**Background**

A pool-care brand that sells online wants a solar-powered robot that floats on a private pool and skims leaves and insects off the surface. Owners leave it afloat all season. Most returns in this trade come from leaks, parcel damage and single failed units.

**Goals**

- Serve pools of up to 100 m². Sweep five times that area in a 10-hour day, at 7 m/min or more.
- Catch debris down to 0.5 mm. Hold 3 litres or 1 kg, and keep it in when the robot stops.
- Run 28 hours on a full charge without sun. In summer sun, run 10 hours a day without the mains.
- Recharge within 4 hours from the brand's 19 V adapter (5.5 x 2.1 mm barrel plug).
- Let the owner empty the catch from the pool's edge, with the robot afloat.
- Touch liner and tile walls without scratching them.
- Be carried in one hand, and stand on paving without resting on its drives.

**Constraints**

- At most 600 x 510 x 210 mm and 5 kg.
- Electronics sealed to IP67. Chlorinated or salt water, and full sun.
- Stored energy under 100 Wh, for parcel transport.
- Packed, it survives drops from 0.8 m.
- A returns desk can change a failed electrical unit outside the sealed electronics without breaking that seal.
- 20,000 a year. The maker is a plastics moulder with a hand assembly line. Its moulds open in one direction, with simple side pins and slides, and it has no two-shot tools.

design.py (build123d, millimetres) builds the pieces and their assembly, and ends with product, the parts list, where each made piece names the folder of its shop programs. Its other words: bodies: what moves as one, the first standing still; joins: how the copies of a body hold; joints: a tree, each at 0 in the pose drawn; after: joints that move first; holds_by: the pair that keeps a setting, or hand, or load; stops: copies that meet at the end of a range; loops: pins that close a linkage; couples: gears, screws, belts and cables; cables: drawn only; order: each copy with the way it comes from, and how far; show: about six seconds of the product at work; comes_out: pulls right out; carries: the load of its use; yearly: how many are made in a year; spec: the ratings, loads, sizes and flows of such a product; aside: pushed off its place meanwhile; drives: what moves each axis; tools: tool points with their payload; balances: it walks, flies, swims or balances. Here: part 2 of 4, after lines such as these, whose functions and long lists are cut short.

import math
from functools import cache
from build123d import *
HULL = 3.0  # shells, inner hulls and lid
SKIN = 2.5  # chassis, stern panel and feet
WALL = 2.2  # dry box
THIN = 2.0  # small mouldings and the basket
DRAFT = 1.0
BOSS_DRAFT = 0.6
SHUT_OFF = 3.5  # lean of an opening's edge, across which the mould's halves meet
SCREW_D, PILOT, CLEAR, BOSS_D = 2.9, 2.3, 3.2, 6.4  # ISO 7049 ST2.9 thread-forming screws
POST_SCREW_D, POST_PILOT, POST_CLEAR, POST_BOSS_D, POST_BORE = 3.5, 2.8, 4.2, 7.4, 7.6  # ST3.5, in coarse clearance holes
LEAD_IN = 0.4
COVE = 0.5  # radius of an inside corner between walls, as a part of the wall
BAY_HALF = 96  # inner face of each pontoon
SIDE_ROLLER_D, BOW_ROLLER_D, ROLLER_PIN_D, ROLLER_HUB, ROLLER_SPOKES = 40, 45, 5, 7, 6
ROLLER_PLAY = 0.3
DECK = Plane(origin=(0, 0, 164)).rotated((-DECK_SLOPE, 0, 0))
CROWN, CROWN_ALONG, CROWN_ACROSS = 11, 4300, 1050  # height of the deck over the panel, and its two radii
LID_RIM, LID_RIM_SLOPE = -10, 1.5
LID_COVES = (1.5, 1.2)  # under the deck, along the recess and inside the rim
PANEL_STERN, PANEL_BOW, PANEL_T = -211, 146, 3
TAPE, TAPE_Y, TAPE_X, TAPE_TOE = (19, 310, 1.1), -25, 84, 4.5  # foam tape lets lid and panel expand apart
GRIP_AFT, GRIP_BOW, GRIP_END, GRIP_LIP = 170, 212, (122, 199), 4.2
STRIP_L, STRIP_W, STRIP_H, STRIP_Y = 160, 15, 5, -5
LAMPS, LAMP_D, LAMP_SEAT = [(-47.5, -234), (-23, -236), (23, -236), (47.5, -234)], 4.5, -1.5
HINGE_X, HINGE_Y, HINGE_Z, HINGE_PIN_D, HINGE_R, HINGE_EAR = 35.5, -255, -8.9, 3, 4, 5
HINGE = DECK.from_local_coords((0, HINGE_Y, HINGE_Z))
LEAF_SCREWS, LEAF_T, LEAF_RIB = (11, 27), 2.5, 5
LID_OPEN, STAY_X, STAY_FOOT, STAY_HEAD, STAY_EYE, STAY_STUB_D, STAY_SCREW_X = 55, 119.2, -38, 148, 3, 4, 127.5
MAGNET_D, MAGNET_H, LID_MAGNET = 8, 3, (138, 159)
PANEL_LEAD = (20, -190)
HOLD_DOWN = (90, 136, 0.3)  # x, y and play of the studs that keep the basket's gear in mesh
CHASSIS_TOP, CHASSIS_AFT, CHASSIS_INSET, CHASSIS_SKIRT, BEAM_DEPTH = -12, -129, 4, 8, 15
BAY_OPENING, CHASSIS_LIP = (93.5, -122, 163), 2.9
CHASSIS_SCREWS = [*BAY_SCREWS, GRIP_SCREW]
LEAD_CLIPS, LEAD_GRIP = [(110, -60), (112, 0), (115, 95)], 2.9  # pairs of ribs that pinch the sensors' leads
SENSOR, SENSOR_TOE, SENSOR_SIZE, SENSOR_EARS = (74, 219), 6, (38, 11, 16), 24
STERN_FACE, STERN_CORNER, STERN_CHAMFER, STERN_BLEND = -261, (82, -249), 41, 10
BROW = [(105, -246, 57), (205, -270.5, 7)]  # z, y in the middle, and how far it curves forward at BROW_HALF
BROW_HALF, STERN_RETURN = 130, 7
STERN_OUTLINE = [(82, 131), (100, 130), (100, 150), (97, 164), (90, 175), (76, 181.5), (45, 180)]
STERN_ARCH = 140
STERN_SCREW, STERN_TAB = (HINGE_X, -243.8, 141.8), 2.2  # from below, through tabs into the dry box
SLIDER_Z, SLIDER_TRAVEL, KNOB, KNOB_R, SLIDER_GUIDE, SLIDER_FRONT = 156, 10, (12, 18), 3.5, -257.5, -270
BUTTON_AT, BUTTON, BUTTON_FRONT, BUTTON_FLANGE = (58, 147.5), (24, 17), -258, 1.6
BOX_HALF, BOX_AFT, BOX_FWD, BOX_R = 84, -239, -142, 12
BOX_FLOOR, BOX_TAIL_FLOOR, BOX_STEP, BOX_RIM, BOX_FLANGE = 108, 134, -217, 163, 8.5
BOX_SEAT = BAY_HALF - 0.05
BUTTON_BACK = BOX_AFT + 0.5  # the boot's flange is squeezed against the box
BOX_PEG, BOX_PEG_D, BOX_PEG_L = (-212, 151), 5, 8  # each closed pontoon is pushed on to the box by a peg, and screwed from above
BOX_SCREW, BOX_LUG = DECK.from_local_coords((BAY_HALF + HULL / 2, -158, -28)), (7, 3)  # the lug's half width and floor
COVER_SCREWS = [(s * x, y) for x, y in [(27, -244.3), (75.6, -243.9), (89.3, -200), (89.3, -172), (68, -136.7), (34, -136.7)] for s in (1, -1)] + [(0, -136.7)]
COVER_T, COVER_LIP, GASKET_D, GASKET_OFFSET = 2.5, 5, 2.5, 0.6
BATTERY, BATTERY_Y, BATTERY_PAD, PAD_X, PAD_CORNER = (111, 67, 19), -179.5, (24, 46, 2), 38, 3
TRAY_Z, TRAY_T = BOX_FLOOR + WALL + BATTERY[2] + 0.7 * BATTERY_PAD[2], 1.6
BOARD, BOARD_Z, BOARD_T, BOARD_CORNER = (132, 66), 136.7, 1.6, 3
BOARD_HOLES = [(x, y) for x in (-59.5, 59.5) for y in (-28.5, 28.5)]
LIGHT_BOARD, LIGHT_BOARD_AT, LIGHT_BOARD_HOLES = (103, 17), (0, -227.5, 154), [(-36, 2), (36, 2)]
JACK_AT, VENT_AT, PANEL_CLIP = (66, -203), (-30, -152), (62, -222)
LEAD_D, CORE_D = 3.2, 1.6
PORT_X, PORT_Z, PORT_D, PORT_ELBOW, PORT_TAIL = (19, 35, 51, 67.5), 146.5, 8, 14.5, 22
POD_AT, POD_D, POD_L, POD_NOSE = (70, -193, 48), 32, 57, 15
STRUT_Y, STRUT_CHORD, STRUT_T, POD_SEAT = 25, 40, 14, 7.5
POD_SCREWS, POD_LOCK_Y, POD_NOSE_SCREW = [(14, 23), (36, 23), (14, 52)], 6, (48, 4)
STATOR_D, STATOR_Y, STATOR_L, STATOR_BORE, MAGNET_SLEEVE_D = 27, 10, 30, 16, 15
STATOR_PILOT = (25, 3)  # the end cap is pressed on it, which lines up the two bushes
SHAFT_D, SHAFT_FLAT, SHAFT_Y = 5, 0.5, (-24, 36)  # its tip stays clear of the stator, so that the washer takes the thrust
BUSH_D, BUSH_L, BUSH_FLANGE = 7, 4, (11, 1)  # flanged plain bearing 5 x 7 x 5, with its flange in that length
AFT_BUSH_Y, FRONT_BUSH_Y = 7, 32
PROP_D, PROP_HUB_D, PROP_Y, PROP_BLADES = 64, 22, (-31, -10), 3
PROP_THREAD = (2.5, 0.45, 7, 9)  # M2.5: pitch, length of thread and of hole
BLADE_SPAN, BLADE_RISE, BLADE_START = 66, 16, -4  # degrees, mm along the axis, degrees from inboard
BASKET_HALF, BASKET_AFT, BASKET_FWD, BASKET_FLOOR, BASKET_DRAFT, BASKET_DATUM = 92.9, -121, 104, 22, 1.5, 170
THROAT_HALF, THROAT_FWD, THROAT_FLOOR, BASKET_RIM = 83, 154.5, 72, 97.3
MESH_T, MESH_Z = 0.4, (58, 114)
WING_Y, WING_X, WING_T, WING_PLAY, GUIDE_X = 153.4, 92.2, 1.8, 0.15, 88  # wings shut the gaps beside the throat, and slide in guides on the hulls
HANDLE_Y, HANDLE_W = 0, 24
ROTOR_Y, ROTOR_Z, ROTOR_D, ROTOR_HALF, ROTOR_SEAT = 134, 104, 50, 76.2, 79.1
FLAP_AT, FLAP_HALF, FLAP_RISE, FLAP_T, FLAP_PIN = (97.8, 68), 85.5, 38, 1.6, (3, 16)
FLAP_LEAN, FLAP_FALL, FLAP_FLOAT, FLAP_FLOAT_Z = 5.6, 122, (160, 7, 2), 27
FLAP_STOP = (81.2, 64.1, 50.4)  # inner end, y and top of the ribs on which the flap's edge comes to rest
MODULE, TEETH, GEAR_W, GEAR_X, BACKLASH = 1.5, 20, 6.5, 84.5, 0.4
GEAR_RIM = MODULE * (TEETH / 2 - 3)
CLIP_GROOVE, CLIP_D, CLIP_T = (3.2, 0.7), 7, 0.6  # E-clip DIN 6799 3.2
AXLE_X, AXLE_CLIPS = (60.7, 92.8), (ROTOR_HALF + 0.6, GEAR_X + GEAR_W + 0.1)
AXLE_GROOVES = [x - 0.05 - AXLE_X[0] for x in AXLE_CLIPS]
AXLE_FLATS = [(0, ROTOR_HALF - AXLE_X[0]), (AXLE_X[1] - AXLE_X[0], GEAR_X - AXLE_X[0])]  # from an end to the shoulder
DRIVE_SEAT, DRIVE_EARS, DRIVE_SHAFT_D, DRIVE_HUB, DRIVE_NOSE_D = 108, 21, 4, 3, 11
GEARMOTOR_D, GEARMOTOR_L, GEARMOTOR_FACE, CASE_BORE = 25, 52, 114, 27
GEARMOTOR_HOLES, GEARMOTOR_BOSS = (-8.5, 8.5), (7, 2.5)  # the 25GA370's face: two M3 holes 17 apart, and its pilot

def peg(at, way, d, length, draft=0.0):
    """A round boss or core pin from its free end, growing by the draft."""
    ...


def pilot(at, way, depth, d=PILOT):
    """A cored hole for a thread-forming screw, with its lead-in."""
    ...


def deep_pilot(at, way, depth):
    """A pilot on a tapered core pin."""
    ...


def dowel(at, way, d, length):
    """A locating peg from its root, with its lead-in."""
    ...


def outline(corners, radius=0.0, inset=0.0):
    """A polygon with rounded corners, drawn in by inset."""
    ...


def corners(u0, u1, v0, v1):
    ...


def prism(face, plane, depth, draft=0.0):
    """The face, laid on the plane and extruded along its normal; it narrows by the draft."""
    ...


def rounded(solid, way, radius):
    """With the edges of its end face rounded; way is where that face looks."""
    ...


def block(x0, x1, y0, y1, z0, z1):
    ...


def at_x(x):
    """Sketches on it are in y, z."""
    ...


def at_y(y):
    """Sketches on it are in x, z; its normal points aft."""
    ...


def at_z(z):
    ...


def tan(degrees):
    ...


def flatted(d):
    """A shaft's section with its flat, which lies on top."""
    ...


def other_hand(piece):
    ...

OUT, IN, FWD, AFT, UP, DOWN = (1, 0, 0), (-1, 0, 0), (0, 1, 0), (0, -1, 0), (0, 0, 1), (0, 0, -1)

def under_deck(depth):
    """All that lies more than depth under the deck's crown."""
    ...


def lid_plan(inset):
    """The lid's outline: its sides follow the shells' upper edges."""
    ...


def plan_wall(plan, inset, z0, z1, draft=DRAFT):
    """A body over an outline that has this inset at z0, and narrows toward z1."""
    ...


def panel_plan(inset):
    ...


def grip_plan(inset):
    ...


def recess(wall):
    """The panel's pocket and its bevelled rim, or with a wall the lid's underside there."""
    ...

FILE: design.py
LID_PARTING = Plane(origin=(0, 0, LID_RIM)).rotated((-LID_RIM_SLOPE, 0, 0))
LEAF_SEAT = HINGE_Z + LEAF_T / 2


@cache
def lid_room(wall, coves=()):
    """The hollow under the lid, with walls so thick, and these radii along the recess and inside the rim."""
    with BuildPart() as room:
        add(plan_wall(lid_plan, wall - 0.2, -22, CROWN + 1) & under_deck(wall))
        add(recess(wall), mode=Mode.SUBTRACT)
        if coves:
            crown = lambda: room.faces().filter_by(GeomType.BEZIER).sort_by(Axis.Z)[-1]
            fillet(crown().inner_wires()[0].edges(), coves[0])
            fillet(crown().outer_wire().edges(), coves[1])
        add(plan_wall(grip_plan, -wall - 0.4, CROWN + 1, -22) - under_deck(GRIP_LIP - HULL + wall), mode=Mode.SUBTRACT)
    return room.solid()


def lid_boss(at, d):
    """A boss from its free end up into the lid's wall."""
    x, y, z = at
    return peg(at, UP, d, CROWN - x * x / (2 * CROWN_ACROSS) - y * y / (2 * CROWN_ALONG) - HULL / 2 - z, DRAFT)


def stay_saddle(s):
    """A notched rib under the lid, which bears the end of a stay bracket's stub."""
    x, r = s * (STAY_X - STAY_EYE / 2 - 1.3), STAY_STUB_D / 2 + 0.05
    rib = prism(outline(corners(x - 0.9, x + 0.9, STAY_HEAD - r - 2.2, STAY_HEAD + r + 2.2)), at_z(HINGE_Z - r), CROWN, -BOSS_DRAFT)
    return rib - prism(outline(corners(STAY_HEAD - r, STAY_HEAD + r, HINGE_Z - 6, HINGE_Z + r), r - 0.2), at_x(x - 2), 4)


def lid_holes():
    return [plan_wall(grip_plan, -0.4, CROWN + 1, -8), peg((*PANEL_LEAD, -8), UP, 22, 5), *[peg((x, y, LAMP_SEAT - 1), UP, LAMP_D + 0.1, 9) for x, y in LAMPS]]


@cache
def make_lid():
    floor = -PANEL_T - TAPE[2] - HULL
    with BuildPart() as lid:
        add((plan_wall(lid_plan, -0.2, -22, CROWN + 1) & under_deck(0)).split(LID_PARTING, keep=Keep.TOP))
        # aft, the panel's floor lies lower than the rim, and so keeps its wall
        add(Solid.extrude(Pos(0, 0, -PANEL_T) * panel_plan(-HULL - 1), (0, 0, floor)))
        add([lid_room(HULL, LID_COVES), recess(0)], mode=Mode.SUBTRACT)
        # honeycomb under the panel, stopping short of the dry box, the stays' pins and the basket's handle
        with BuildSketch(at_z(floor + 0.5)):
            add(panel_plan(14))
            with Locations((0, 10)):
                with HexLocations(20, 7, 9):
                    RegularPolygon(19.3, 6, major_radius=False, mode=Mode.SUBTRACT)
            add([outline(corners(-120, 120, *span)) for span in ((-220, -126), (STAY_FOOT - 4, STAY_FOOT + 4), (HANDLE_Y - 16, HANDLE_Y + 16))], mode=Mode.SUBTRACT)
        extrude(amount=-2.7)
        seats = [(s * HINGE_X, HINGE_Y + dy, LEAF_SEAT) for s in (1, -1) for dy in LEAF_SCREWS] + [(s * STAY_SCREW_X, STAY_HEAD, HINGE_Z) for s in (1, -1)]
        magnets = [(s * LID_MAGNET[0], LID_MAGNET[1], CHASSIS_TOP) for s in (1, -1)]
        add([lid_boss(at, BOSS_D) for at in seats] + [lid_boss((x, y, LAMP_SEAT), LAMP_D + 3) for x, y in LAMPS])
        add([peg((s * HOLD_DOWN[0], HOLD_DOWN[1], CHASSIS_TOP + THIN + HOLD_DOWN[2]), UP, 4, 5, DRAFT) for s in (1, -1)])
        add([stay_saddle(s) for s in (1, -1)])
        add([lid_boss(at, MAGNET_D + 3.4) - peg(at, UP, MAGNET_D + 0.1, MAGNET_H) - peg(at, UP, MAGNET_D - 1.6, 15) for at in magnets])
        add(lid_holes() + [pilot(at, UP, 7.7) for at in seats], mode=Mode.SUBTRACT)
    return lid.part


def make_solar_panel():
    """A 9 W laminate with its potted junction under it."""
    with BuildPart() as panel:
        with BuildSketch():
            add(panel_plan(0.6))
        extrude(amount=-PANEL_T)
        with Locations((*PANEL_LEAD, -PANEL_T)):
            Cylinder(10, 8, align=(Align.CENTER, Align.CENTER, Align.MAX))
    return panel.part


def make_panel_tape():
    return pad(*TAPE)


def strip_body(wall):
    with BuildPart() as body:
        with BuildSketch():
            SlotOverall(STRIP_L - 2 * wall, STRIP_W - 2 * wall, rotation=90)
        extrude(amount=STRIP_H - wall, taper=4)
        fillet(body.faces().sort_by(Axis.Z)[-1].edges(), 2.5 - wall)
    return body.solid()


def make_strip():
    with BuildPart() as strip:
        add(strip_body(0))
        add(strip_body(1.8), mode=Mode.SUBTRACT)
    return strip.part


def make_light_pipe():
    """Carries a status light from the dry box's clear cover up through the lid."""
    with BuildPart() as pipe:
        with BuildSketch(Plane.XZ):
            r = LAMP_D / 2
            Polygon((0, -13), (1.85, -13), (2, -1.2), (r + 1.2, -1.2), (r + 1.2, 0), (r, 0), (r - 0.05, 5), (r - 0.5, 5.5), (0, 5.5), align=None)
        revolve(axis=Axis.Z)
    return pipe.part


def hinge_hole(length=14):
    return peg((-7, 0, 0), OUT, HINGE_PIN_D - 0.03, length)


def make_hinge_leaf():
    """A clevis round the dry box's ear, screwed under the lid; its cheeks run on as ribs."""
    half, length = HINGE_EAR / 2 + 3.3, LEAF_SCREWS[-1] + 4.5
    rib = [(0, 0), (0, 0.1 - HINGE_R), (6, -LEAF_RIB), (LEAF_SCREWS[0] + 3, -LEAF_RIB), (length - 1, -1), (length - 1, 0)]
    with BuildPart() as leaf:
        with BuildSketch(at_z(-LEAF_T / 2)):
            add(outline(corners(-half, half, 0, length), 1))
            with Locations(*[(0, y) for y in LEAF_SCREWS]):
                Circle(CLEAR / 2, mode=Mode.SUBTRACT)
        extrude(amount=LEAF_T)
        Cylinder(HINGE_R, 2 * half, rotation=(0, 90, 0))
        add([prism(outline(rib), at_x(s * half), -s * 2.8) for s in (1, -1)])
        Box(HINGE_EAR + 0.6, 13, 12, mode=Mode.SUBTRACT)
        add(hinge_hole(), mode=Mode.SUBTRACT)
    return leaf.part


def make_stay_bracket():
    """Screwed under the lid; its stub, which points to -x, carries a stay's eye."""
    face = STAY_X + STAY_EYE / 2 + 0.3 - STAY_SCREW_X
    with BuildPart() as bracket:
        with BuildSketch():
            add(outline(corners(face, 4.5, -4.5, 4.5), 1))
            Circle(CLEAR / 2, mode=Mode.SUBTRACT)
        extrude(amount=-LEAF_T)
        add(dowel((face + 2.6, 0, 0), IN, STAY_STUB_D, STAY_EYE + 5.6))
    return bracket.part


def stay_pin_hole(s, length=14):
    return peg((s * (STAY_X - 9), STAY_FOOT, HINGE_Z), (s, 0, 0), HINGE_PIN_D - 0.03, length)


def stay_cheeks(s):
    """A clevis on the chassis for a stay's foot."""
    section = outline([(STAY_FOOT - 6, CHASSIS_TOP - 1), (STAY_FOOT + 6, CHASSIS_TOP - 1), (STAY_FOOT + 3, HINGE_Z + 3.8), (STAY_FOOT - 3, HINGE_Z + 3.8)], 0.6)
    return [prism(section, at_x(s * (STAY_X + way * (STAY_EYE / 2 + 0.3))), s * way * thick) for way, thick in ((1, 2.2), (-1, 4))]


def lead_clip(at, way, along_x=False):
    """Two ribs that pinch a lead."""
    ribs = [prism(outline(corners(k * (LEAD_GRIP / 2 + 0.7) - 0.7, k * (LEAD_GRIP / 2 + 0.7) + 0.7, -4, 4)), at_z(-way), way * (LEAD_D + 2), BOSS_DRAFT) for k in (1, -1)]
    return [Pos(at) * Rot(0, 0, 90 * along_x) * rib for rib in ribs]


def sensor_place(s):
    return Pos(s * SENSOR[0], SENSOR[1], CHASSIS_TOP - 4) * Rot(0, 0, -s * SENSOR_TOE)


def chassis_holes():
    half, aft, fwd = BAY_OPENING
    under = CHASSIS_TOP - SKIN
    return [prism(outline(corners(-half, half, aft, fwd), 4), at_z(CHASSIS_TOP + 1), -1 - SKIN - CHASSIS_LIP, 0.6), plan_wall(grip_plan, -0.2, CROWN, CHASSIS_TOP - BEAM_DEPTH - 1, 0.6),
            *[peg((s * x, y, under - 1), UP, CLEAR, 4) for x, y in CHASSIS_SCREWS for s in (1, -1)],
            *[prism(outline(corners(*sorted((s * (STAY_X - 2.5), s * (STAY_SCREW_X + 3.5))), STAY_HEAD - 4.5, STAY_HEAD + 4.5), 2), at_z(CHASSIS_TOP + 1), -4.5) for s in (1, -1)]]


@cache
def make_chassis():
    """The frame round the basket bay, with the bow beam, its grip, and the seats of sensors and stays."""
    half, aft, fwd = BAY_OPENING
    under, keel = CHASSIS_TOP - SKIN, CHASSIS_TOP - BEAM_DEPTH
    with BuildPart() as chassis:
        add(plan_wall(lid_plan, CHASSIS_INSET, CHASSIS_TOP, keel))
        split(bisect_by=Plane(origin=(0, CHASSIS_AFT, CHASSIS_TOP), z_dir=(0, 1, tan(DRAFT))))
        hollow = rounded(plan_wall(lid_plan, CHASSIS_INSET + THIN + 0.3, under, keel - 1, -DRAFT), UP, COVE * SKIN)
        add([hollow, block(-170, 170, CHASSIS_AFT - 1, 203, keel - 1, CHASSIS_TOP - CHASSIS_SKIRT)], mode=Mode.SUBTRACT)
        add([block(x, x + 50, 160, 240, keel - 1, under) for x in (-172, 122)], mode=Mode.SUBTRACT)
        # lip that pilots the frame between the inner hulls
        add(prism(outline(corners(-BAY_HALF + 0.7, BAY_HALF - 0.7, aft - 1.8, fwd + 1.8), 5.5), at_z(under), -CHASSIS_LIP))
        # grip
        for root, wall in ((under, plan_wall(grip_plan, -THIN - 0.3, under, keel, 0.6)), (CHASSIS_TOP, plan_wall(grip_plan, -THIN - 0.3, CHASSIS_TOP, CROWN, 0.6) & under_deck(GRIP_LIP + 0.6))):
            add(wall)
            fillet(chassis.edges(Select.LAST).filter_by_position(Axis.Z, root - 0.1, root + 0.1), COVE * SKIN)
        for s in (1, -1):
            place = sensor_place(s)
            add(place * prism(outline(corners(-SENSOR_EARS - 4.5, SENSOR_EARS + 4.5, -6, 9)), at_z(0), -13, -DRAFT), mode=Mode.SUBTRACT)
            add([place * (peg((x, 0, -6), UP, BOSS_D, 8, DRAFT)) for x in (-SENSOR_EARS, SENSOR_EARS)])
            add([place * pilot((x, 0, -6), UP, 8) for x in (-SENSOR_EARS, SENSOR_EARS)], mode=Mode.SUBTRACT)
            magnet = (s * LID_MAGNET[0], LID_MAGNET[1], CHASSIS_TOP)
            add(peg((*magnet[:2], under + 1), DOWN, MAGNET_D + 4, 3.5))
            add(peg(magnet, DOWN, MAGNET_D + 0.1, MAGNET_H), mode=Mode.SUBTRACT)
            add(stay_cheeks(s) + [rib for x, y in LEAD_CLIPS for rib in lead_clip((s * x, y, under), -1)])
            add(stay_pin_hole(s), mode=Mode.SUBTRACT)
        add(chassis_holes(), mode=Mode.SUBTRACT)
    return chassis.part


def make_sensor():
    """A sealed ranging module with two transducers; it hangs by its ears."""
    w, d, h = SENSOR_SIZE
    with BuildPart() as sensor:
        with BuildSketch(at_y(d / 2 - 1)):
            with Locations((0, -h / 2 - 3)):
                SlotOverall(w, h)
        extrude(amount=d - 1)
        with BuildSketch(at_y(d / 2 - 1)):
            with Locations((-10, -h / 2 - 3), (10, -h / 2 - 3)):
                Circle(6)
        extrude(amount=-1.5)
        with BuildSketch(at_z(-6)):
            SlotCenterToCenter(2 * SENSOR_EARS, 7)
            with Locations((-SENSOR_EARS, 0), (SENSOR_EARS, 0)):
                Circle(CLEAR / 2, mode=Mode.SUBTRACT)
        extrude(amount=-2.5)
    return sensor.part


# ================================================================ stern panel and dry box
@cache
def stern_body(wall):
    """All that lies more than wall ahead of the stern's surface: an overhanging brow and an upright face with chamfered corners."""
    def brow(z, y, sag):
        y += 1.08 * wall
        ends = [Vector(s * BROW_HALF, y + sag, z) for s in (-1, 1)]
        return Wire([Edge.make_three_point_arc(ends[0], (0, y, z), ends[1]), *Wire.make_polygon([ends[1], (BROW_HALF, -150, z), (-BROW_HALF, -150, z), ends[0]], close=False).edges()])

    x, y = STERN_CORNER[0] - 0.45 * wall, STERN_CORNER[1] + 0.9 * wall
    with BuildPart() as body:
        add(Solid.make_loft([brow(*row) for row in BROW], ruled=True))
        with BuildSketch(at_z(BROW[0][0])) as plan:
            with BuildLine():
                ThreePointArc((-x, y), (0, STERN_FACE + wall), (x, y))
                Polyline((x, y), (x + 45 * tan(STERN_CHAMFER), y + 45), (-x - 45 * tan(STERN_CHAMFER), y + 45), (-x, y))
            make_face()
            fillet(plan.vertices().sort_by(Axis.Y)[:2], STERN_BLEND - wall)
        extrude(amount=BROW[1][0] - BROW[0][0])
    return body.solid()


@cache
def stern_plan(inset):
    """The stern panel seen from aft, under the arch of the two shells."""
    with BuildSketch() as plan:
        with BuildLine():
            (x, z), port = STERN_OUTLINE[0], [(-x, z) for x, z in STERN_OUTLINE]
            ThreePointArc((-x, z), (0, STERN_ARCH), (x, z))
            Polyline(*STERN_OUTLINE, *port[::-1])
        make_face()
        if inset:
            offset(amount=-inset, kind=Kind.INTERSECTION)
    return plan.face()


def stern_prism(inset):
    return at_y(-215).location * plan_wall(stern_plan, inset, 0, 55, BOSS_DRAFT)


def button_plan(grow):
    (x, z), (w, h) = BUTTON_AT, BUTTON
    return outline(corners(x - w / 2, x + w / 2, z - h / 2, z + h / 2), 3, -grow)


def hinge_rooms():
    return [prism(outline(corners(x - 7.4, x + 7.4, HINGE.Z - 8, 186)), at_y(-245), 25, SHUT_OFF) & stern_body(1.2) for x in (HINGE_X, -HINGE_X)]


def slider_recess():
    return prism(outline(corners(-16, 16, SLIDER_Z - 10.5, SLIDER_Z + 10.5), 2), at_y(STERN_FACE + 1.7), 8, -DRAFT)


def stern_windows():
    reach = (KNOB[0] + SLIDER_TRAVEL) / 2 + 0.05
    knob = outline(corners(-reach, reach, SLIDER_Z - KNOB[1] / 2 - 0.3, SLIDER_Z + KNOB[1] / 2 + 0.3), 1)
    return [prism(knob, at_y(SLIDER_GUIDE + 1), 7), prism(button_plan(0.5), at_y(BOX_AFT), 22, 0.5)]


def stern_tab_holes(length=5):
    x, y, z = STERN_SCREW
    return [peg((s * x, y, z + 1), DOWN, CLEAR, length) for s in (1, -1)]


@cache
def make_stern_panel():
    collar_y = BOX_AFT - BUTTON_FLANGE
    with BuildPart() as panel:
        add(stern_body(0) & stern_prism(0))
        add([stern_body(STERN_RETURN), stern_body(SKIN) & stern_prism(THIN)], mode=Mode.SUBTRACT)
        # slider's guide and recess, collar that clamps the button's boot, screw tabs, pads that bear on the dry box
        inside = [prism(outline(corners(-25, 25, SLIDER_Z - 13, SLIDER_Z + 13)), at_y(SLIDER_GUIDE), 8), prism(button_plan(2), at_y(collar_y), 20, -0.5)]
        x, y, z = STERN_SCREW
        inside += [prism(outline(corners(s * x - 4.5, s * x + 4.5, z - STERN_TAB + 0.04, z - 0.04)), at_y(y + 4), 22, -BOSS_DRAFT) for s in (1, -1)]
        inside += [prism(outline(corners(x - 0.7, x + 0.7, BOX_RIM - 4, BOX_RIM + 6)), at_y(BOX_AFT - BOX_FLANGE - 0.05), 18, -0.5) for x in (-27, 27)]
        add([solid & stern_body(SKIN / 2) for solid in inside])
        add(slider_recess(), mode=Mode.SUBTRACT)
        add(hinge_rooms(), mode=Mode.SUBTRACT)
        add(stern_windows() + stern_tab_holes(), mode=Mode.SUBTRACT)
    return panel.part


SHUTTER = (17.5, 11.5)  # half its width and height
SLIDER_STEM = (11.5, BOX_AFT - 1.4 - SLIDER_GUIDE, -2.2)  # the stem's end
SLIDER_SKID = (-SLIDER_STEM[0], BOX_AFT - 0.3 - SLIDER_GUIDE, SLIDER_STEM[2])  # ends just short of the dry box, so that the slider can't cock or be pushed in


def make_slider():
    """Mode slider, from its guide face: ribbed knob, shutter plate, a stem that carries the magnet to the dry box's wall, and a skid beside it."""
    w, h = KNOB
    depth = SLIDER_GUIDE - SLIDER_FRONT
    with BuildPart() as slider:
        add(prism(outline(corners(-SHUTTER[0], SHUTTER[0], -SHUTTER[1], SHUTTER[1]), 2), at_y(0.1), -1.6))
        nose = prism(outline(corners(-w / 2, w / 2, -depth, 6), KNOB_R), at_z(-h), 2 * h)
        add(prism(outline(corners(-w / 2, w / 2, -h / 2, h / 2), 1), at_y(0.1), depth + 0.1, 1.5) & nose)
        with BuildSketch(at_y(-depth)):
            with GridLocations(3.6, 0, 2, 1):
                Rectangle(1.2, h)
        extrude(amount=-0.7, mode=Mode.SUBTRACT)
        add(prism(outline(corners(-w / 2, w / 2, -h / 2, h / 2), 3, THIN), at_y(1.7), depth - 0.7, 1.5), mode=Mode.SUBTRACT)
        for end in (SLIDER_STEM, SLIDER_SKID):
            add(peg(end, AFT, 9.2, end[1] - 1, BOSS_DRAFT))
            add(peg(end, AFT, 5.4, end[1] - 1.7, -BOSS_DRAFT), mode=Mode.SUBTRACT)
        add(peg(SLIDER_STEM, AFT, 6.1, MAGNET_H), mode=Mode.SUBTRACT)
    return slider.part


def button_body(wall):
    """The boot's outside, or with a wall the room in it; its face is toed like the stern."""
    face = Plane(origin=(BUTTON_AT[0], BUTTON_FRONT + wall, 0), z_dir=(tan(10), -1, 0))
    return prism(button_plan(0.2 - wall), at_y(BUTTON_BACK), 24, 0.5).split(face, keep=Keep.BOTTOM)


def make_button():
    """A silicone key and boot over the power switch."""
    (x, z), (w, h) = BUTTON_AT, BUTTON
    with BuildPart() as button:
        add(button_body(0))
        fillet(button.faces().sort_by(Axis.Y)[0].edges(), 1.3)
        add(prism(button_plan(2), at_y(BUTTON_BACK), BUTTON_FLANGE + 0.65))
        add(button_body(1.8), mode=Mode.SUBTRACT)
        add(peg((x, BOX_AFT - 8.1, z), AFT, 4, BOX_AFT - BUTTON_FRONT - 9, DRAFT))
        with BuildSketch(Plane(origin=(x, BUTTON_FRONT, z), x_dir=(1, tan(10), 0), z_dir=(tan(10), -1, 0))):
            with Locations((-w / 2 + 4.5, -h / 2 + 4.5)):
                Rectangle(11, 0.9, rotation=-45)
        extrude(amount=-0.4, mode=Mode.SUBTRACT)
    return button.part


def box_plan(grow):
    return outline(corners(-BOX_HALF, BOX_HALF, BOX_AFT, BOX_FWD), BOX_R, -grow)


@cache
def box_body(wall):
    """The tub with its shallow tail, or with a wall the room in it."""
    step = [(BOX_AFT - 5, BOX_TAIL_FLOOR + wall), (BOX_STEP - 0.4 + wall, BOX_TAIL_FLOOR + wall), (BOX_STEP + wall, BOX_FLOOR - 1), (BOX_AFT - 5, BOX_FLOOR - 1)]
    inside, outside = COVE * WALL + wall, (1 + COVE) * WALL - wall
    with BuildPart() as body:
        add(prism(box_plan(-wall), at_z(BOX_RIM), BOX_FLOOR + wall - BOX_RIM, BOSS_DRAFT))
        with BuildSketch(at_x(0)) as tail:
            Polygon(*step, align=None)
            fillet(tail.vertices().group_by(Axis.Y)[-1].sort_by(Axis.X)[-1], inside)
        extrude(amount=BOX_HALF, both=True, mode=Mode.SUBTRACT)
        fillet(body.edges().filter_by(Axis.X).group_by(Axis.Z)[0].sort_by(Axis.Y)[0], outside + 0.7)
        fillet(body.faces().sort_by(Axis.Z)[0].edges().filter_by(Axis.Y), outside)
    return body.solid()


def box_side_holes(s, length=0.0):
    """On one side: the seat of the pontoon's peg, and the bore in which the hinge pin turns."""
    way, depth = (-s, 0, 0), BOX_PEG_L + 0.6
    seat = pilot((s * BOX_SEAT, *BOX_PEG), way, depth, BOX_PEG_D + 0.1)
    return [seat, peg((s * (HINGE_X + 3 + length), HINGE.Y, HINGE.Z), way, HINGE_PIN_D + 0.2, 6 + length)]


def switch_hole(length=0.0):
    return peg((BUTTON_AT[0], BOX_AFT - 1 - length, BUTTON_AT[1]), FWD, 7.1, 5 + length)


def port_holes(length=0.0):
    return [peg((s * x, BOX_FWD + 1 + length, PORT_Z), AFT, PORT_D + 0.1, 5 + length) for x in PORT_X for s in (1, -1)]


def hinge_ear():
    """y, z of the ear that carries a hinge pin."""
    with BuildSketch() as ear:
        with BuildLine():
            Polyline((BOX_AFT - 4.5, BOX_RIM), (BOX_AFT - 14, BOX_RIM))
            CenterArc((HINGE.Y, HINGE.Z), HINGE_R, 0, 360)
        make_hull()
    return ear.face()


def ear_width(s, height=25):
    return prism(outline(corners(s * HINGE_X - HINGE_EAR / 2, s * HINGE_X + HINGE_EAR / 2, -275, -230)), at_z(BOX_RIM), height, BOSS_DRAFT)


def box_lug(s, wall):
    """The cup through whose floor the box is screwed down on a pontoon, or with a wall the room in it."""
    (x, y, _), (half, floor) = BOX_SCREW, BOX_LUG
    plan = corners(*sorted((s * (BOX_HALF + (3.2 if wall else -1.5)), s * (x + half - wall))), y - half + wall, y + half - wall)
    seat = Plane(origin=BOX_SCREW, z_dir=DECK.z_dir).offset(floor if wall else 0)
    return prism(outline(plan, 1), at_z(BOX_RIM), -20, BOSS_DRAFT).split(seat, keep=Keep.TOP)


def board_screws():
    """Tops of the posts under the battery tray and the light board."""
    main = [(x, BATTERY_Y + y, TRAY_Z) for x, y in BOARD_HOLES]
    return main + [(x, LIGHT_BOARD_AT[1] + y, LIGHT_BOARD_AT[2]) for x, y in LIGHT_BOARD_HOLES]


@cache
def make_dry_box():
    flange = BOX_RIM - 3.6
    with BuildPart() as box:
        add(box_body(0))
        add(prism(box_plan(BOX_FLANGE), at_z(BOX_RIM), flange - BOX_RIM, DRAFT))
        fillet(box.edges(Select.NEW), COVE * WALL)
        add([peg((x, y, flange - 6), UP, BOSS_D - 0.4, 7, DRAFT) for x, y in COVER_SCREWS])
        for s in (1, -1):
            y, z = BOX_PEG
            add(prism(outline([(y - 4.4, z - 4.5), (y + 4.4, z - 4.5), (y + 4.7, BOX_RIM), (y - 4.7, BOX_RIM)]), at_x(s * BOX_SEAT), s * (BOX_HALF - 1 - BOX_SEAT)))
            add(prism(outline(corners(*sorted((s * (BOX_HALF + 3.2), s * (BOX_SEAT - 1.8))), y - 2.6, y + 2.6)), at_z(BOX_RIM), z + 4.5 - BOX_RIM, DRAFT), mode=Mode.SUBTRACT)
            add(box_lug(s, 0))
            add([box_lug(s, THIN), peg((s * BOX_SCREW.X, BOX_SCREW.Y + 0.15, BOX_SCREW.Z - 1), UP, POST_CLEAR, 6)], mode=Mode.SUBTRACT)
            x, y, z = seat = (s * STERN_SCREW[0], *STERN_SCREW[1:])
            add(peg(seat, UP, BOSS_D, flange + 1 - z, DRAFT))
            gusset = outline([(BOX_AFT + 1, BOX_RIM), (BOX_AFT - 14, BOX_RIM), (BOX_AFT - 14, flange), (y, z), (BOX_AFT + 1, z)])
            add(prism(gusset, at_x(x - HINGE_EAR), 2 * HINGE_EAR) & ear_width(s, -30))
            add(prism(hinge_ear(), at_x(x - HINGE_EAR), 2 * HINGE_EAR) & ear_width(s))
            add(deep_pilot(seat, UP, BOX_RIM - 1.5 - z), mode=Mode.SUBTRACT)
        add(box_body(WALL), mode=Mode.SUBTRACT)
        with BuildSketch(at_z(BOX_RIM)):
            add(box_plan(GASKET_OFFSET + 1.5))
            add(box_plan(GASKET_OFFSET - 1.5), mode=Mode.SUBTRACT)
        extrude(amount=-0.8 * GASKET_D, mode=Mode.SUBTRACT)
        # board posts and the battery's cradle
        floors = [BOX_FLOOR] * len(BOARD_HOLES) + [BOX_TAIL_FLOOR] * len(LIGHT_BOARD_HOLES)
        add([peg(at, DOWN, BOSS_D - 0.6, at[2] - floor - 1, DRAFT) for at, floor in zip(board_screws(), floors)])
        add([prism(outline(corners(x - 0.7, x + 0.7, y - 1.3, y + 1.3)), at_z(BOX_FLOOR + 2), 14, 0.5) for x in (-40, 0, 40) for y in (BATTERY_Y + s * (BATTERY[1] / 2 + 1.7) for s in (1, -1))])
        add([prism(outline(corners(x - 0.7, x + 0.7, BATTERY_Y - 18, BATTERY_Y + 18)), at_z(BOX_FLOOR + 1), 9, DRAFT) for x in (-BATTERY[0] / 2 - 1.2, BATTERY[0] / 2 + 1.2)])
        add([deep_pilot(at, DOWN, 9) for at in board_screws()], mode=Mode.SUBTRACT)
        add([peg((x, y, z - 11), DOWN, 2.8, 20, DRAFT) for x, y, z in board_screws()], mode=Mode.SUBTRACT)  # cored from below
        add([pilot((x, y, BOX_RIM), DOWN, 8) for x, y in COVER_SCREWS], mode=Mode.SUBTRACT)
        add([*box_side_holes(1), *box_side_holes(-1), switch_hole(), *port_holes()], mode=Mode.SUBTRACT)
    return box.part


def make_box_cover():
    """Clear, so that the status lights shine through."""
    with BuildPart() as cover:
        with BuildSketch():
            add(box_plan(BOX_FLANGE))
            with Locations(*COVER_SCREWS, VENT_AT):
                Circle(CLEAR / 2, mode=Mode.SUBTRACT)
            with Locations(JACK_AT):
                Circle(4.1, mode=Mode.SUBTRACT)
            with Locations(*[(s * HINGE_X, BOX_AFT - BOX_FLANGE) for s in (1, -1)]):
                Rectangle(HINGE_EAR + 1, 9, mode=Mode.SUBTRACT)
        extrude(amount=COVER_T)
        add(prism(box_plan(-WALL - 0.3), Plane.XY, -COVER_LIP, DRAFT) - prism(box_plan(-WALL - 2.2), Plane.XY, -COVER_LIP, -DRAFT))  # pilots and stiffens it
        chamfer(cover.faces().sort_by(Axis.Z)[0].outer_wire().edges(), 0.6)
        add(lead_clip((*PANEL_CLIP, COVER_T), 1, along_x=True))
    return cover.part


def make_gasket():
    path = box_plan(GASKET_OFFSET).outer_wire()
    with BuildPart() as gasket:
        with BuildSketch(Plane(origin=path @ 0, x_dir=UP, z_dir=path % 0)):
            Circle(GASKET_D / 2)
        sweep(path=path)
    return gasket.part


def make_jack_cap():
    """A bung for the charging socket, with a tab to lift it by."""
    with BuildPart() as cap:
        with BuildSketch():
            SlotCenterPoint((0, 2), (0, 4), 11)
        extrude(amount=1.8)
        with BuildSketch():
            Circle(3.05)
            Circle(1.3, mode=Mode.SUBTRACT)
        extrude(amount=-4)
    return cap.part


def pad(length, width, thickness):
    with BuildPart() as piece:
        with BuildSketch():
            RectangleRounded(length, width, PAD_CORNER)
        extrude(amount=thickness)
    return piece.part


def make_battery_pad():
    """Squeezed between the pack and its tray."""
    return pad(*BATTERY_PAD)

def make_battery_tray():
    """Holds the pack down, and keeps it off the main board's pins; the board stands on its four spacers."""
    rise = BOARD_Z - TRAY_Z
    with BuildPart() as tray:
        with BuildSketch():
            RectangleRounded(*BOARD, BOARD_CORNER)
        extrude(amount=TRAY_T)
        add([prism(outline(corners(-50, 50, y - 0.6, y + 0.6)), at_z(TRAY_T), rise - TRAY_T - 1, DRAFT) for y in (-20, -7, 7, 20, 31)])
        add([peg((x, y, rise), DOWN, BOSS_D, rise - 1, DRAFT) for x, y in BOARD_HOLES])
        add([peg((x, y, 0), UP, CLEAR, rise, BOSS_DRAFT) for x, y in BOARD_HOLES], mode=Mode.SUBTRACT)
    return tray.part


def make_slider_pad():
    """Squeezed between the slider's stem and the dry box, so that the slider stays where it is set."""
    with BuildPart() as disc:
        Cylinder(4.5, 2.2, align=(Align.CENTER, Align.CENTER, Align.MIN))
    return disc.part


def board(size, holes):
    with BuildPart() as plate:
        with BuildSketch():
            RectangleRounded(*size, BOARD_CORNER)
            with Locations(*holes):
                Circle(1.6, mode=Mode.SUBTRACT)
        extrude(amount=BOARD_T)
    return plate.part


def make_main_board():
    return board(BOARD, BOARD_HOLES)


def make_light_board():
    return board(LIGHT_BOARD, LIGHT_BOARD_HOLES)


# ================================================================ thrusters
POD_TOP = BOX_FLOOR - POD_AT[2] - 0.3


@cache
def pod_body(wall):
    """Nacelle and strut, or with a wall the room in them, which is open aft and on top."""
    r, past = POD_D / 2 - wall, 1 if wall else 0
    with BuildPart() as body:
        with BuildSketch():
            with BuildLine():
                Polyline((0, POD_L - wall), (0, -past), (r, -past), (r, POD_L - POD_NOSE))
                EllipticalCenterArc((0, POD_L - POD_NOSE), r, POD_NOSE - wall, start_angle=0, arc_size=90)
            make_face()
        revolve(axis=Axis.Y)
        with BuildSketch():
            with Locations((0, STRUT_Y)):
                Ellipse(STRUT_T / 2 - wall, STRUT_CHORD / 2 - 1.2 * wall)
        extrude(amount=POD_TOP + past)
    return body.solid()


def pod_holes():
    """For the screws, and the lead's way out under the dry box."""
    lead_way = block(-1, LEAD_GRIP / 2 + 0.15, STRUT_Y, POD_L, POD_TOP - 5.5, POD_TOP + 1)
    return [peg((-1, y, z), OUT, CLEAR, POD_SEAT + 2) for y, z in POD_SCREWS] + [peg((POD_D / 2 - 4, POD_LOCK_Y, 0), OUT, CLEAR, 6), lead_way]


def pod_well():
    """For the head of the screw through the nose."""
    y, seat = POD_NOSE_SCREW
    return peg((seat, y, 0), OUT, 5.9, POD_D / 2, DRAFT)


@cache
def pod_half(screw_head):
    """Two bulkheads clamp the stator, and a third stops it. The halves are spigoted and screwed together at the nose."""
    nose = POD_NOSE_SCREW[0]
    with BuildPart() as pod:
        add(pod_body(0))
        add(pod_body(THIN), mode=Mode.SUBTRACT)
        for y, bore in ((POD_SCREWS[0][0], STATOR_D - 0.08), (POD_SCREWS[1][0], STATOR_D - 0.08), (STATOR_Y + STATOR_L + 0.75, STATOR_D - 6)):
            rib = prism(outline(corners(y - 0.7, y + 0.7, -POD_D, POD_TOP)), at_x(0), POD_D / 2)
            add((rib & pod_body(THIN / 2)) - peg((0, 0, 0), FWD, bore, POD_L))
        add([peg((POD_SEAT, y, z), IN, BOSS_D + 0.4, POD_SEAT, DRAFT) for y, z in POD_SCREWS])
        add(peg((POD_D / 2 + 0.6, POD_LOCK_Y, 0), IN, BOSS_D, 2))
        add(peg((0, nose, 0), OUT, BOSS_D + 2.6 * screw_head, POD_D / 2, DRAFT) & pod_body(THIN / 2))
        add(pod_holes(), mode=Mode.SUBTRACT)
        split(bisect_by=Plane.YZ, keep=Keep.TOP)
        if screw_head:
            add([pod_well(), peg((0, nose, 0), OUT, CLEAR, 6), pilot((0, nose, 0), OUT, 1.7, 5.5)], mode=Mode.SUBTRACT)
        else:
            add(peg((0, nose, 0), IN, 5.4, 1.5))
            add(deep_pilot((-1.5, nose, 0), OUT, 13.5), mode=Mode.SUBTRACT)
    return pod.part


def make_pod_right():
    return pod_half(False)


def make_pod_left():
    return other_hand(pod_half(True))


def end_cap_pilots(s, length=0.0):
    return peg((s * (POD_D / 2 + length), POD_LOCK_Y, 0), (-s, 0, 0), PILOT, POD_D / 2 - 7 + length)


def make_end_cap():
    """Closes the pod aft and carries the aft bush; it is pressed on the stator, so that the two make one cartridge."""
    r, spigot, seat = POD_D / 2, POD_D / 2 - THIN - 0.1, BUSH_D / 2
    socket, end = STATOR_PILOT[0] / 2 - 0.04, STATOR_Y + STATOR_PILOT[1]
    with BuildPart() as cap:
        with BuildSketch() as section:
            Polygon((SHAFT_D / 2 + 0.4, -2), (r - 2.4, -2), (r - 2.2, -8), (r - 1.2, -8), (r - 0.3, -6), (r, 0), (spigot, 0), (spigot - 0.15, end), (socket + LEAD_IN, end), (socket, end - LEAD_IN),
                    (socket, STATOR_Y - 0.2), (spigot - 1.9, STATOR_Y - 0.2), (spigot - 2.15, 0), (seat + 2.1, 0), (seat + 2, AFT_BUSH_Y), (seat + LEAD_IN, AFT_BUSH_Y), (seat, AFT_BUSH_Y - LEAD_IN),
                    (seat, AFT_BUSH_Y - BUSH_L - 0.5), (SHAFT_D / 2 + 0.4, AFT_BUSH_Y - BUSH_L - 0.5), align=None)
            fillet(section.vertices().filter_by_position(Axis.Y, -2, 0).filter_by_position(Axis.X, seat, spigot - 0.1), COVE * THIN)
        revolve(axis=Axis.Y)
        add([prism(outline(corners(*sorted((s * 7.9, s * (spigot - 1))), -2.9, 2.9)), at_y(-0.5), -STATOR_Y + 0.3, DRAFT) for s in (1, -1)])
        add([end_cap_pilots(s) for s in (1, -1)], mode=Mode.SUBTRACT)
    return cap.part


def make_prop_shaft():
    """Along z from its aft end, which has a flat and an M2.5 hole for the propeller."""
    length = SHAFT_Y[1] - SHAFT_Y[0]
    with BuildPart() as shaft:
        Cylinder(SHAFT_D / 2, length, align=(Align.CENTER, Align.CENTER, Align.MIN))
        chamfer(shaft.edges().filter_by(GeomType.CIRCLE), LEAD_IN)
        add(block(-SHAFT_D, SHAFT_D, SHAFT_D / 2 - SHAFT_FLAT, SHAFT_D, 0, PROP_Y[1] - SHAFT_Y[0]), mode=Mode.SUBTRACT)
        d, pitch, thread, depth = PROP_THREAD
        add([peg((0, 0, 0), UP, d, thread), peg((0, 0, 0), UP, d - pitch, depth)], mode=Mode.SUBTRACT)
    return shaft.part


def blade_section(angle, upper, lower, r0, r1):
    """A radial section of the screw surface; upper and lower are its offsets along the axis at r0 and at r1."""
    y = sum(PROP_Y) / 2 + BLADE_RISE * (angle / BLADE_SPAN - 0.5)
    way = Vector(-math.cos(math.radians(angle)), 0, math.sin(math.radians(angle)))
    return Wire.make_polygon([way * r + Vector(0, y + h, 0) for r, h in ((r0, lower[0]), (r1, lower[1]), (r1, upper[1]), (r0, upper[0]))])


def blade_turns():
    return [BLADE_START + k * 360 / PROP_BLADES for k in range(PROP_BLADES)]


@cache
def make_propeller_right():
    """Three broad blades; it pushes onto the shaft's flat."""
    aft, fwd = PROP_Y
    r = PROP_D / 2
    edge = [(9, 0), (18, 4), (26, 2), (r - 1.3, 4), (r, 18), (r, 42), (r - 1.3, 56), (26, 61), (18, 62), (9, 66)]  # radius and angle
    with BuildPart() as blade:
        add(Solid.make_loft([blade_section(BLADE_SPAN * (k - 0.6) / 5.8, (1.5, 0.7), (-1.5, -0.7), 8, r + 2) for k in range(8)]))
        with BuildSketch(at_y(0)):
            with BuildLine():
                rim = Spline(*[(-a * math.cos(math.radians(b)), a * math.sin(math.radians(b))) for a, b in edge])
                Line(rim @ 1, rim @ 0)
            make_face()
        extrude(amount=-aft + 5, mode=Mode.INTERSECT)
    with BuildPart() as propeller:
        with BuildSketch():
            Polygon((0, aft), (PROP_HUB_D / 2 - 1, aft), (PROP_HUB_D / 2 - 0.19, aft + 0.8), (PROP_HUB_D / 2, fwd), (0, fwd), align=None)
        revolve(axis=Axis.Y)
        add([blade.solid().rotate(Axis.Y, turn) for turn in blade_turns()])
        with BuildSketch():
            Polygon((8.6, aft + 2.2), (8.9, fwd), (4.5, fwd), (4.8, SHAFT_Y[0]), (7.1, SHAFT_Y[0]), (7.3, aft + 2.2), align=None)
            Polygon((0, aft), (5.6, aft), (5.4, SHAFT_Y[0] - 2), (1.4, SHAFT_Y[0] - 2), (1.4, SHAFT_Y[0]), (0, SHAFT_Y[0]), align=None)
        revolve(axis=Axis.Y, mode=Mode.SUBTRACT)
        add(prism(flatted(SHAFT_D + 0.02), at_y(SHAFT_Y[0]), SHAFT_Y[0] - fwd, -BOSS_DRAFT), mode=Mode.SUBTRACT)
    return propeller.part


def make_propeller_left():
    return other_hand(make_propeller_right())


# ================================================================ basket and intake rotor
def on_deck(z):
    return DECK.offset(z)


def basket_side(z, half=BASKET_HALF):
    """A basket wall's outer face at this height."""
    return half - (BASKET_DATUM - z) * tan(BASKET_DRAFT)


@cache
def basket_body(wall):
    """Tub and intake throat, or with a wall the room in them, which is open forward."""
    with BuildPart() as body:
        add(prism(outline(corners(-BASKET_HALF, BASKET_HALF, BASKET_AFT, BASKET_FWD + 2), 7, wall), at_z(BASKET_DATUM), BASKET_FLOOR + wall - BASKET_DATUM, BASKET_DRAFT))
        add(prism(outline(corners(-THROAT_HALF + wall, THROAT_HALF - wall, BASKET_FWD - 20, THROAT_FWD + 10)), at_z(BASKET_DATUM), THROAT_FLOOR + wall - BASKET_DATUM, BASKET_DRAFT))
        split(bisect_by=Plane(origin=(0, THROAT_FWD, THROAT_FLOOR), z_dir=(0, -1, tan(SHUT_OFF))))
    return body.solid()


def basket_side_holes(s, length=0.0):
    """On one side: mesh windows, the rotor's bush seat and the flap pin's seat."""
    windows = [prism(outline(corners(y0, y0 + 88, *MESH_Z), 5), at_x(s * (BASKET_HALF - 6)), s * (6 + length), -BOSS_DRAFT) for y0 in (-104, -8)]
    bush = peg((s * (THROAT_HALF - 5), ROTOR_Y, ROTOR_Z), (s, 0, 0), BUSH_D - 0.04, 7 + length)
    return [*windows, bush, peg((s * (FLAP_HALF - 1), *FLAP_AT), (s, 0, 0), FLAP_PIN[0] - 0.03, 10 + length)]


def basket_aft_windows(length=0.0):
    return [prism(outline(corners(x0, x0 + 72, *MESH_Z), 5), at_y(BASKET_AFT + 6), 6 + length, -BOSS_DRAFT) for x0 in (-76, 4)]


def basket_floor_windows():
    return [prism(outline(corners(x0, x0 + 74, y0, y0 + 60), 5), at_z(BASKET_FLOOR - 1), THIN + 2) for x0 in (-78, 4) for y0 in (-108, -40, 28)]


@cache
def make_basket():
    with BuildPart() as basket:
        add(basket_body(0).split(on_deck(CHASSIS_TOP + 1), keep=Keep.BOTTOM))
        with BuildSketch(on_deck(CHASSIS_TOP)):
            add(outline(corners(-BASKET_RIM, BASKET_RIM, BAY_OPENING[1] - 3, BAY_OPENING[2] + 2), 6))
        extrude(amount=THIN)
        for s in (1, -1):
            wing = corners(*sorted((s * (THROAT_HALF - 3.5), s * WING_X)), WING_Y - WING_T / 2, WING_Y + WING_T / 2)
            add(prism(outline(wing), at_z(THROAT_FLOOR + 0.5), 80, -BOSS_DRAFT).split(on_deck(CHASSIS_TOP + 1), keep=Keep.BOTTOM))
        for s in (1, -1):  # pads for the rotor's bushes
            pad_plan = outline(corners(*sorted((s * (THROAT_HALF - 3), s * (ROTOR_SEAT + BUSH_L - 0.1))), ROTOR_Y - 6.8, ROTOR_Y + 6.8))
            add(prism(pad_plan, at_z(ROTOR_Z - 7), 50, -BOSS_DRAFT).split(on_deck(CHASSIS_TOP + 1), keep=Keep.BOTTOM))
        add(basket_body(THIN), mode=Mode.SUBTRACT)
        for s in (1, -1):  # ribs that catch the flap as it lies back
            x, y, top = FLAP_STOP
            stop_plan = outline(corners(*sorted((s * x, s * 99)), y - 1.3, y + 1.3))
            add(prism(stop_plan, at_z(BASKET_FLOOR), top - BASKET_FLOOR, DRAFT) & basket_body(THIN / 2))
        for s in (1, -1):  # ribs that seat the flap's pins
            rib_plan = outline(corners(*sorted((s * FLAP_HALF, s * 99)), FLAP_AT[0] - 4.5, FLAP_AT[0] + 7))
            add(prism(rib_plan, at_z(BASKET_FLOOR), FLAP_AT[1] + 4 - BASKET_FLOOR, BOSS_DRAFT) & basket_body(THIN / 2))
        add([*basket_side_holes(1), *basket_side_holes(-1), *basket_aft_windows(), *basket_floor_windows()], mode=Mode.SUBTRACT)
    return basket.part


def make_handle():
    """A ribbed bridge across the basket, from the top of its rim."""
    reach = basket_side(BASKET_DATUM - 25) - THIN - 0.3
    with BuildPart() as handle:
        with BuildSketch():
            RectangleRounded(2 * BASKET_RIM, HANDLE_W, 3)
        extrude(amount=THIN)
        with BuildSketch():
            RectangleRounded(2 * reach, HANDLE_W - 1, 3)
        extrude(amount=-9, taper=2)
        add([prism(outline(corners(1.8 - reach, reach - 1.8, *span), 1.5), at_z(-9), 9, DRAFT) for span in ((0.7, HANDLE_W / 2 - 2.4), (2.4 - HANDLE_W / 2, -0.7))], mode=Mode.SUBTRACT)
    return handle.part


def make_floor_mesh():
    # Woven mesh of 450 um, drawn as a plain sheet
    return pad(162, 206, MESH_T)


def make_side_mesh():
    return pad(194, MESH_Z[1] - MESH_Z[0] + 10, MESH_T)


def make_aft_mesh():
    return pad(162, MESH_Z[1] - MESH_Z[0] + 10, MESH_T)


def flap_bore(s, length=0.0):
    return peg((s * (FLAP_HALF - 14), 0, 0), (s, 0, 0), FLAP_PIN[0] + 0.3, 14 + length)


def make_flap():
    """A floating weir, hinged under the throat: the inflow lays it back and runs over its edge, and it rises to keep the catch in."""
    length, width, _ = FLAP_FLOAT
    with BuildPart() as flap:
        with BuildSketch(at_y(FLAP_T / 2)):
            add(outline(corners(-FLAP_HALF, FLAP_HALF, 0, FLAP_RISE), 2))
        extrude(amount=FLAP_T)
        with BuildSketch(at_y(-FLAP_T / 2)):  # ribs that grip the float
            with Locations((0, FLAP_FLOAT_Z)):
                with GridLocations(0, width + 0.4, 1, 2):
                    Rectangle(length + 2, 1)
        extrude(amount=2.2)
        add([peg((s * FLAP_HALF, 0, 0), (-s, 0, 0), FLAP_PIN[0] + 3.2, 15.5) for s in (1, -1)])
        add([flap_bore(s) for s in (1, -1)], mode=Mode.SUBTRACT)
    return flap.part


def make_flap_float():
    return pad(*FLAP_FLOAT)


def rotor_bore(s, length=0.0):
    return prism(flatted(SHAFT_D - 0.04), at_x(s * AXLE_X[0]), s * (ROTOR_HALF - AXLE_X[0] + length))


@cache
def make_rotor():
    """Four combed vanes between two hubs."""
    r, length = ROTOR_D / 2, 2 * ROTOR_HALF - 3
    with BuildPart() as rotor:
        for way in (1, -1):
            add(prism(outline(corners(-length / 2, length / 2, -1.2, 1.2)), Plane.XY, way * r, BOSS_DRAFT))
        with BuildSketch(at_z(-1)):
            Rectangle(length, ROTOR_D)
        extrude(amount=2)
        with BuildSketch(at_z(-1)):
            with GridLocations(12, ROTOR_D, 12, 2):
                Rectangle(2, 18)
        extrude(amount=2, mode=Mode.SUBTRACT)
        for x in (12 * k for k in range(-5, 6)):
            add([prism(outline(corners(x - 1, x + 1, -3, 3)), at_z(way * (r - 9)), way * 10, -DRAFT) for way in (1, -1)], mode=Mode.SUBTRACT)
        add([peg((s * ROTOR_HALF, 0, 0), (-s, 0, 0), SHAFT_D + 4, ROTOR_HALF - AXLE_X[0] + 2) for s in (1, -1)])
        add([rotor_bore(s) for s in (1, -1)], mode=Mode.SUBTRACT)
    return rotor.part


def clip_groove(z):
    d, width = CLIP_GROOVE
    return peg((0, 0, z), UP, CLIP_D, width) - peg((0, 0, z), UP, d, width)


def make_rotor_axle():
    """Along z from its inner end; one flat keys the rotor, the other the gear, and each has a groove for an E-clip."""
    length = AXLE_X[1] - AXLE_X[0]
    with BuildPart() as axle:
        Cylinder(SHAFT_D / 2, length, align=(Align.CENTER, Align.CENTER, Align.MIN))
        chamfer(axle.edges().filter_by(GeomType.CIRCLE), LEAD_IN)
        add([block(-SHAFT_D, SHAFT_D, SHAFT_D / 2 - SHAFT_FLAT, SHAFT_D, *sorted(flat)) for flat in AXLE_FLATS], mode=Mode.SUBTRACT)
        add([clip_groove(z) for z in AXLE_GROOVES], mode=Mode.SUBTRACT)
    return axle.part


def gear_outline():
    """Involute teeth at 20 degrees."""
    pitch = MODULE * TEETH / 2
    base, root, tip = pitch * math.cos(math.radians(20)), pitch - 1.25 * MODULE, pitch + MODULE
    involute = lambda r: math.sqrt((r / base) ** 2 - 1) - math.acos(base / r)
    half = lambda r: (math.pi * MODULE - BACKLASH) / 4 / pitch + involute(pitch) - involute(max(r, base))
    with BuildSketch() as teeth:
        with BuildLine():
            for k in range(TEETH):
                at = lambda r, side, n=k: Vector(r, 0).rotate(Axis.Z, math.degrees(side * half(r)) + 360 * n / TEETH)
                for side in (-1, 1):
                    Spline(*[at(r, side) for r in (root, base, (base + pitch) / 2, pitch, pitch + MODULE / 2, tip)])
                Line(at(tip, -1), at(tip, 1))
                Line(at(root, 1), at(root, -1, k + 1))
        make_face()
    return teeth.face()


def gear(shaft_d, turn, hub=0):
    """It slides on its shaft's flat, and an E-clip keeps it there."""
    with BuildPart() as wheel:
        with BuildSketch():
            add(gear_outline().rotate(Axis.Z, turn))
        extrude(amount=GEAR_W)
        for z, way in ((0, 1), (GEAR_W, -1)):
            with BuildSketch(at_z(z)):
                Circle(GEAR_RIM)
                Circle(shaft_d / 2 + 2.4, mode=Mode.SUBTRACT)
            extrude(amount=way * 2.1, mode=Mode.SUBTRACT)
        Cylinder(shaft_d / 2 + 2.4, GEAR_W + hub, align=(Align.CENTER, Align.CENTER, Align.MIN))
        add(prism(flatted(shaft_d + 0.04), Plane.XY, GEAR_W + hub), mode=Mode.SUBTRACT)
    return wheel.part


def make_rotor_gear():
    return gear(SHAFT_D, 0)


def make_drive_gear():
    return gear(DRIVE_SHAFT_D, 180 / TEETH, DRIVE_HUB)


# The rotor drive's pieces are drawn along z, outward from their seat on the inner hull
SEAL_D, SEAL_L, SLEEVE_L, NOSE_L, COVER_SPIGOT = 8, 3, 4, 13.5, GEARMOTOR_FACE - DRIVE_SEAT
DRIVE_FLANGE_R = CASE_BORE / 2 + THIN + 1.3
CASE_END, GLAND_D, GLAND_L = COVER_SPIGOT + GEARMOTOR_L + 10, 8, 13  # with room for the motor's tags and wires


def drive_flange():
    with BuildSketch() as flange:
        Circle(DRIVE_FLANGE_R)
        SlotCenterToCenter(2 * DRIVE_EARS, 9)
        with Locations((DRIVE_EARS, 0), (-DRIVE_EARS, 0)):
            Circle(CLEAR / 2, mode=Mode.SUBTRACT)
    return flange.face()


def make_drive_cover():
    """The gearmotor is piloted in it and screwed to it. Its nose pilots in the hull, and holds the lip seal and the shaft's outer bearing."""
    r, nose, bore, boss = CASE_BORE / 2, DRIVE_NOSE_D / 2, SEAL_D / 2, GEARMOTOR_BOSS[0] / 2 + 0.03
    shoulder, floor = SLEEVE_L + SEAL_L - NOSE_L, COVER_SPIGOT - GEARMOTOR_BOSS[1] - 0.3
    with BuildPart() as cover:
        with BuildSketch():
            add(drive_flange())
        extrude(amount=SKIN)
        with BuildSketch(Plane.XZ):
            Polygon((0, -NOSE_L), (nose - 0.45, -NOSE_L), (nose - 0.1, 0.6 - NOSE_L), (nose + 0.03, 0), (0, 0), align=None)
            Polygon((r - 3.6, SKIN), (r - 0.1, SKIN), (r - 0.13, SKIN + 1), (r - 1.15, SKIN + 1), (r - 1.2, COVER_SPIGOT), (r - 3.4, COVER_SPIGOT), align=None)
            Polygon((0, SKIN), (boss + 1.7, SKIN), (boss + 1.6, COVER_SPIGOT), (0, COVER_SPIGOT), align=None)
        revolve(axis=Axis.Z)
        add([prism(outline(corners(x - 3.6, x + 2.6, -3, 3) if x > 0 else corners(x - 2.6, x + 3.6, -3, 3)), at_z(SKIN), COVER_SPIGOT - SKIN, DRAFT) for x in GEARMOTOR_HOLES])
        add([peg((x, 0, 0), UP, CLEAR, COVER_SPIGOT, DRAFT) for x in GEARMOTOR_HOLES], mode=Mode.SUBTRACT)
        with BuildSketch(Plane.XZ):
            Polygon((0, -NOSE_L), (bore + 0.3, -NOSE_L), (bore, 0.6 - NOSE_L), (bore, SLEEVE_L - NOSE_L), (bore - 0.05, shoulder), (3, shoulder), (2.9, floor), (boss, floor), (boss, COVER_SPIGOT - LEAD_IN),
                    (boss + LEAD_IN, COVER_SPIGOT), (0, COVER_SPIGOT), align=None)
        revolve(axis=Axis.Z, mode=Mode.SUBTRACT)
    return cover.part


def make_drive_case():
    r, entry = CASE_BORE / 2, GLAND_D / 2 + 0.1
    with BuildPart() as case:
        with BuildSketch(at_z(SKIN)):
            add(drive_flange())
        extrude(amount=SKIN)
        with BuildSketch(Plane.XZ):
            Polygon((0, SKIN), (r + THIN + 0.1, SKIN), (r + THIN - 0.6, CASE_END + THIN), (0, CASE_END + THIN), align=None)
        revolve(axis=Axis.Z)
        fillet(case.edges(Select.NEW), COVE * THIN)
        fillet(case.faces().sort_by(Axis.Z)[-1].edges(), (1 + COVE) * THIN)
        with BuildSketch(Plane.XZ) as room:
            Polygon((0, SKIN), (r + 0.5, SKIN), (r, SKIN + 0.9), (r - 0.7, CASE_END), (entry, CASE_END), (entry, CASE_END + THIN), (0, CASE_END + THIN), align=None)
            fillet(room.vertices().group_by(Axis.Y)[-2].sort_by(Axis.X)[-1], COVE * THIN)
        revolve(axis=Axis.Z, mode=Mode.SUBTRACT)
    return case.part


# ================================================================ bought parts
def turned(*profile):
    """A solid of revolution about z from its half section as r, z."""
    with BuildPart() as piece:
        with BuildSketch(Plane.XZ):
            Polygon(*profile, align=None)
        revolve(axis=Axis.Z)
    return piece.part


def tube(bore, d, z0, z1):
    return turned((bore / 2, z0), (d / 2, z0), (d / 2, z1), (bore / 2, z1))


def pan_screw(d, length, head, height, point):
    """With its cross recess; point is the tip's diameter and length."""
    with BuildPart() as screw:
        add(turned((0, -length), (point[0] / 2, -length), (d / 2, point[1] - length), (d / 2, 0), (head / 2, 0), (head / 2, 0.55 * height), (0.33 * head, height), (0, height)))
        with BuildSketch(at_z(height)):
            Rectangle(0.5 * head, 0.12 * head)
            Rectangle(0.12 * head, 0.5 * head)
        extrude(amount=-0.5 * height, mode=Mode.SUBTRACT)
    return screw.part


@cache
def make_screw(length=9.5):
    return pan_screw(SCREW_D, length, 5.5, 2.4, (0.6, 2.3))


def make_post_screw():
    return pan_screw(POST_SCREW_D, 13, 6.6, 2.9, (0.7, 2.8))


def make_propeller_screw():
    return pan_screw(2.5, 8, 5, 2.1, (1.9, 0.3))


ROLLER_SHOULDER = ROLLER_HUB + 2 * ROLLER_PLAY


def make_roller_screw():
    """A thread-forming shoulder screw, from the end of its shoulder."""
    r, top = ROLLER_PIN_D / 2, ROLLER_SHOULDER
    with BuildPart() as screw:
        add(turned((0, -7), (0.8, -7), (SCREW_D / 2, -6), (SCREW_D / 2, 0), (r, 0), (r, top), (4.5, top), (4.5, top + 1.5), (3.7, top + 2.3), (0, top + 2.3)))
        with BuildSketch(at_z(top + 2.3)):
            RegularPolygon(1.5, 6, major_radius=False)
        extrude(amount=-2, mode=Mode.SUBTRACT)
    return screw.part


def make_pin(length):
    r = HINGE_PIN_D / 2
    return turned((0, 0), (r - 0.3, 0), (r, 0.3), (r, length - 0.3), (r - 0.3, length), (0, length))


def make_e_clip():
    """Open toward -y."""
    with BuildPart() as clip:
        with BuildSketch():
            Circle(CLIP_D / 2)
            Circle(CLIP_GROOVE[0] / 2, mode=Mode.SUBTRACT)
            Rectangle(2.8, CLIP_D, align=(Align.CENTER, Align.MAX), mode=Mode.SUBTRACT)
        extrude(amount=CLIP_T)
    return clip.part


def make_magnet(d):
    r = d / 2
    return turned((0, 0), (r - 0.15, 0), (r, 0.2), (r, MAGNET_H - 0.2), (r - 0.15, MAGNET_H), (0, MAGNET_H))


def make_roller_washer():
    return tube(3.7, 11, 0, 0.8)


def stay_eye(r, bore):
    return peg((-STAY_EYE / 2, 0, 0), OUT, 2 * r, STAY_EYE) - peg((-STAY_EYE / 2, 0, 0), OUT, bore, STAY_EYE)
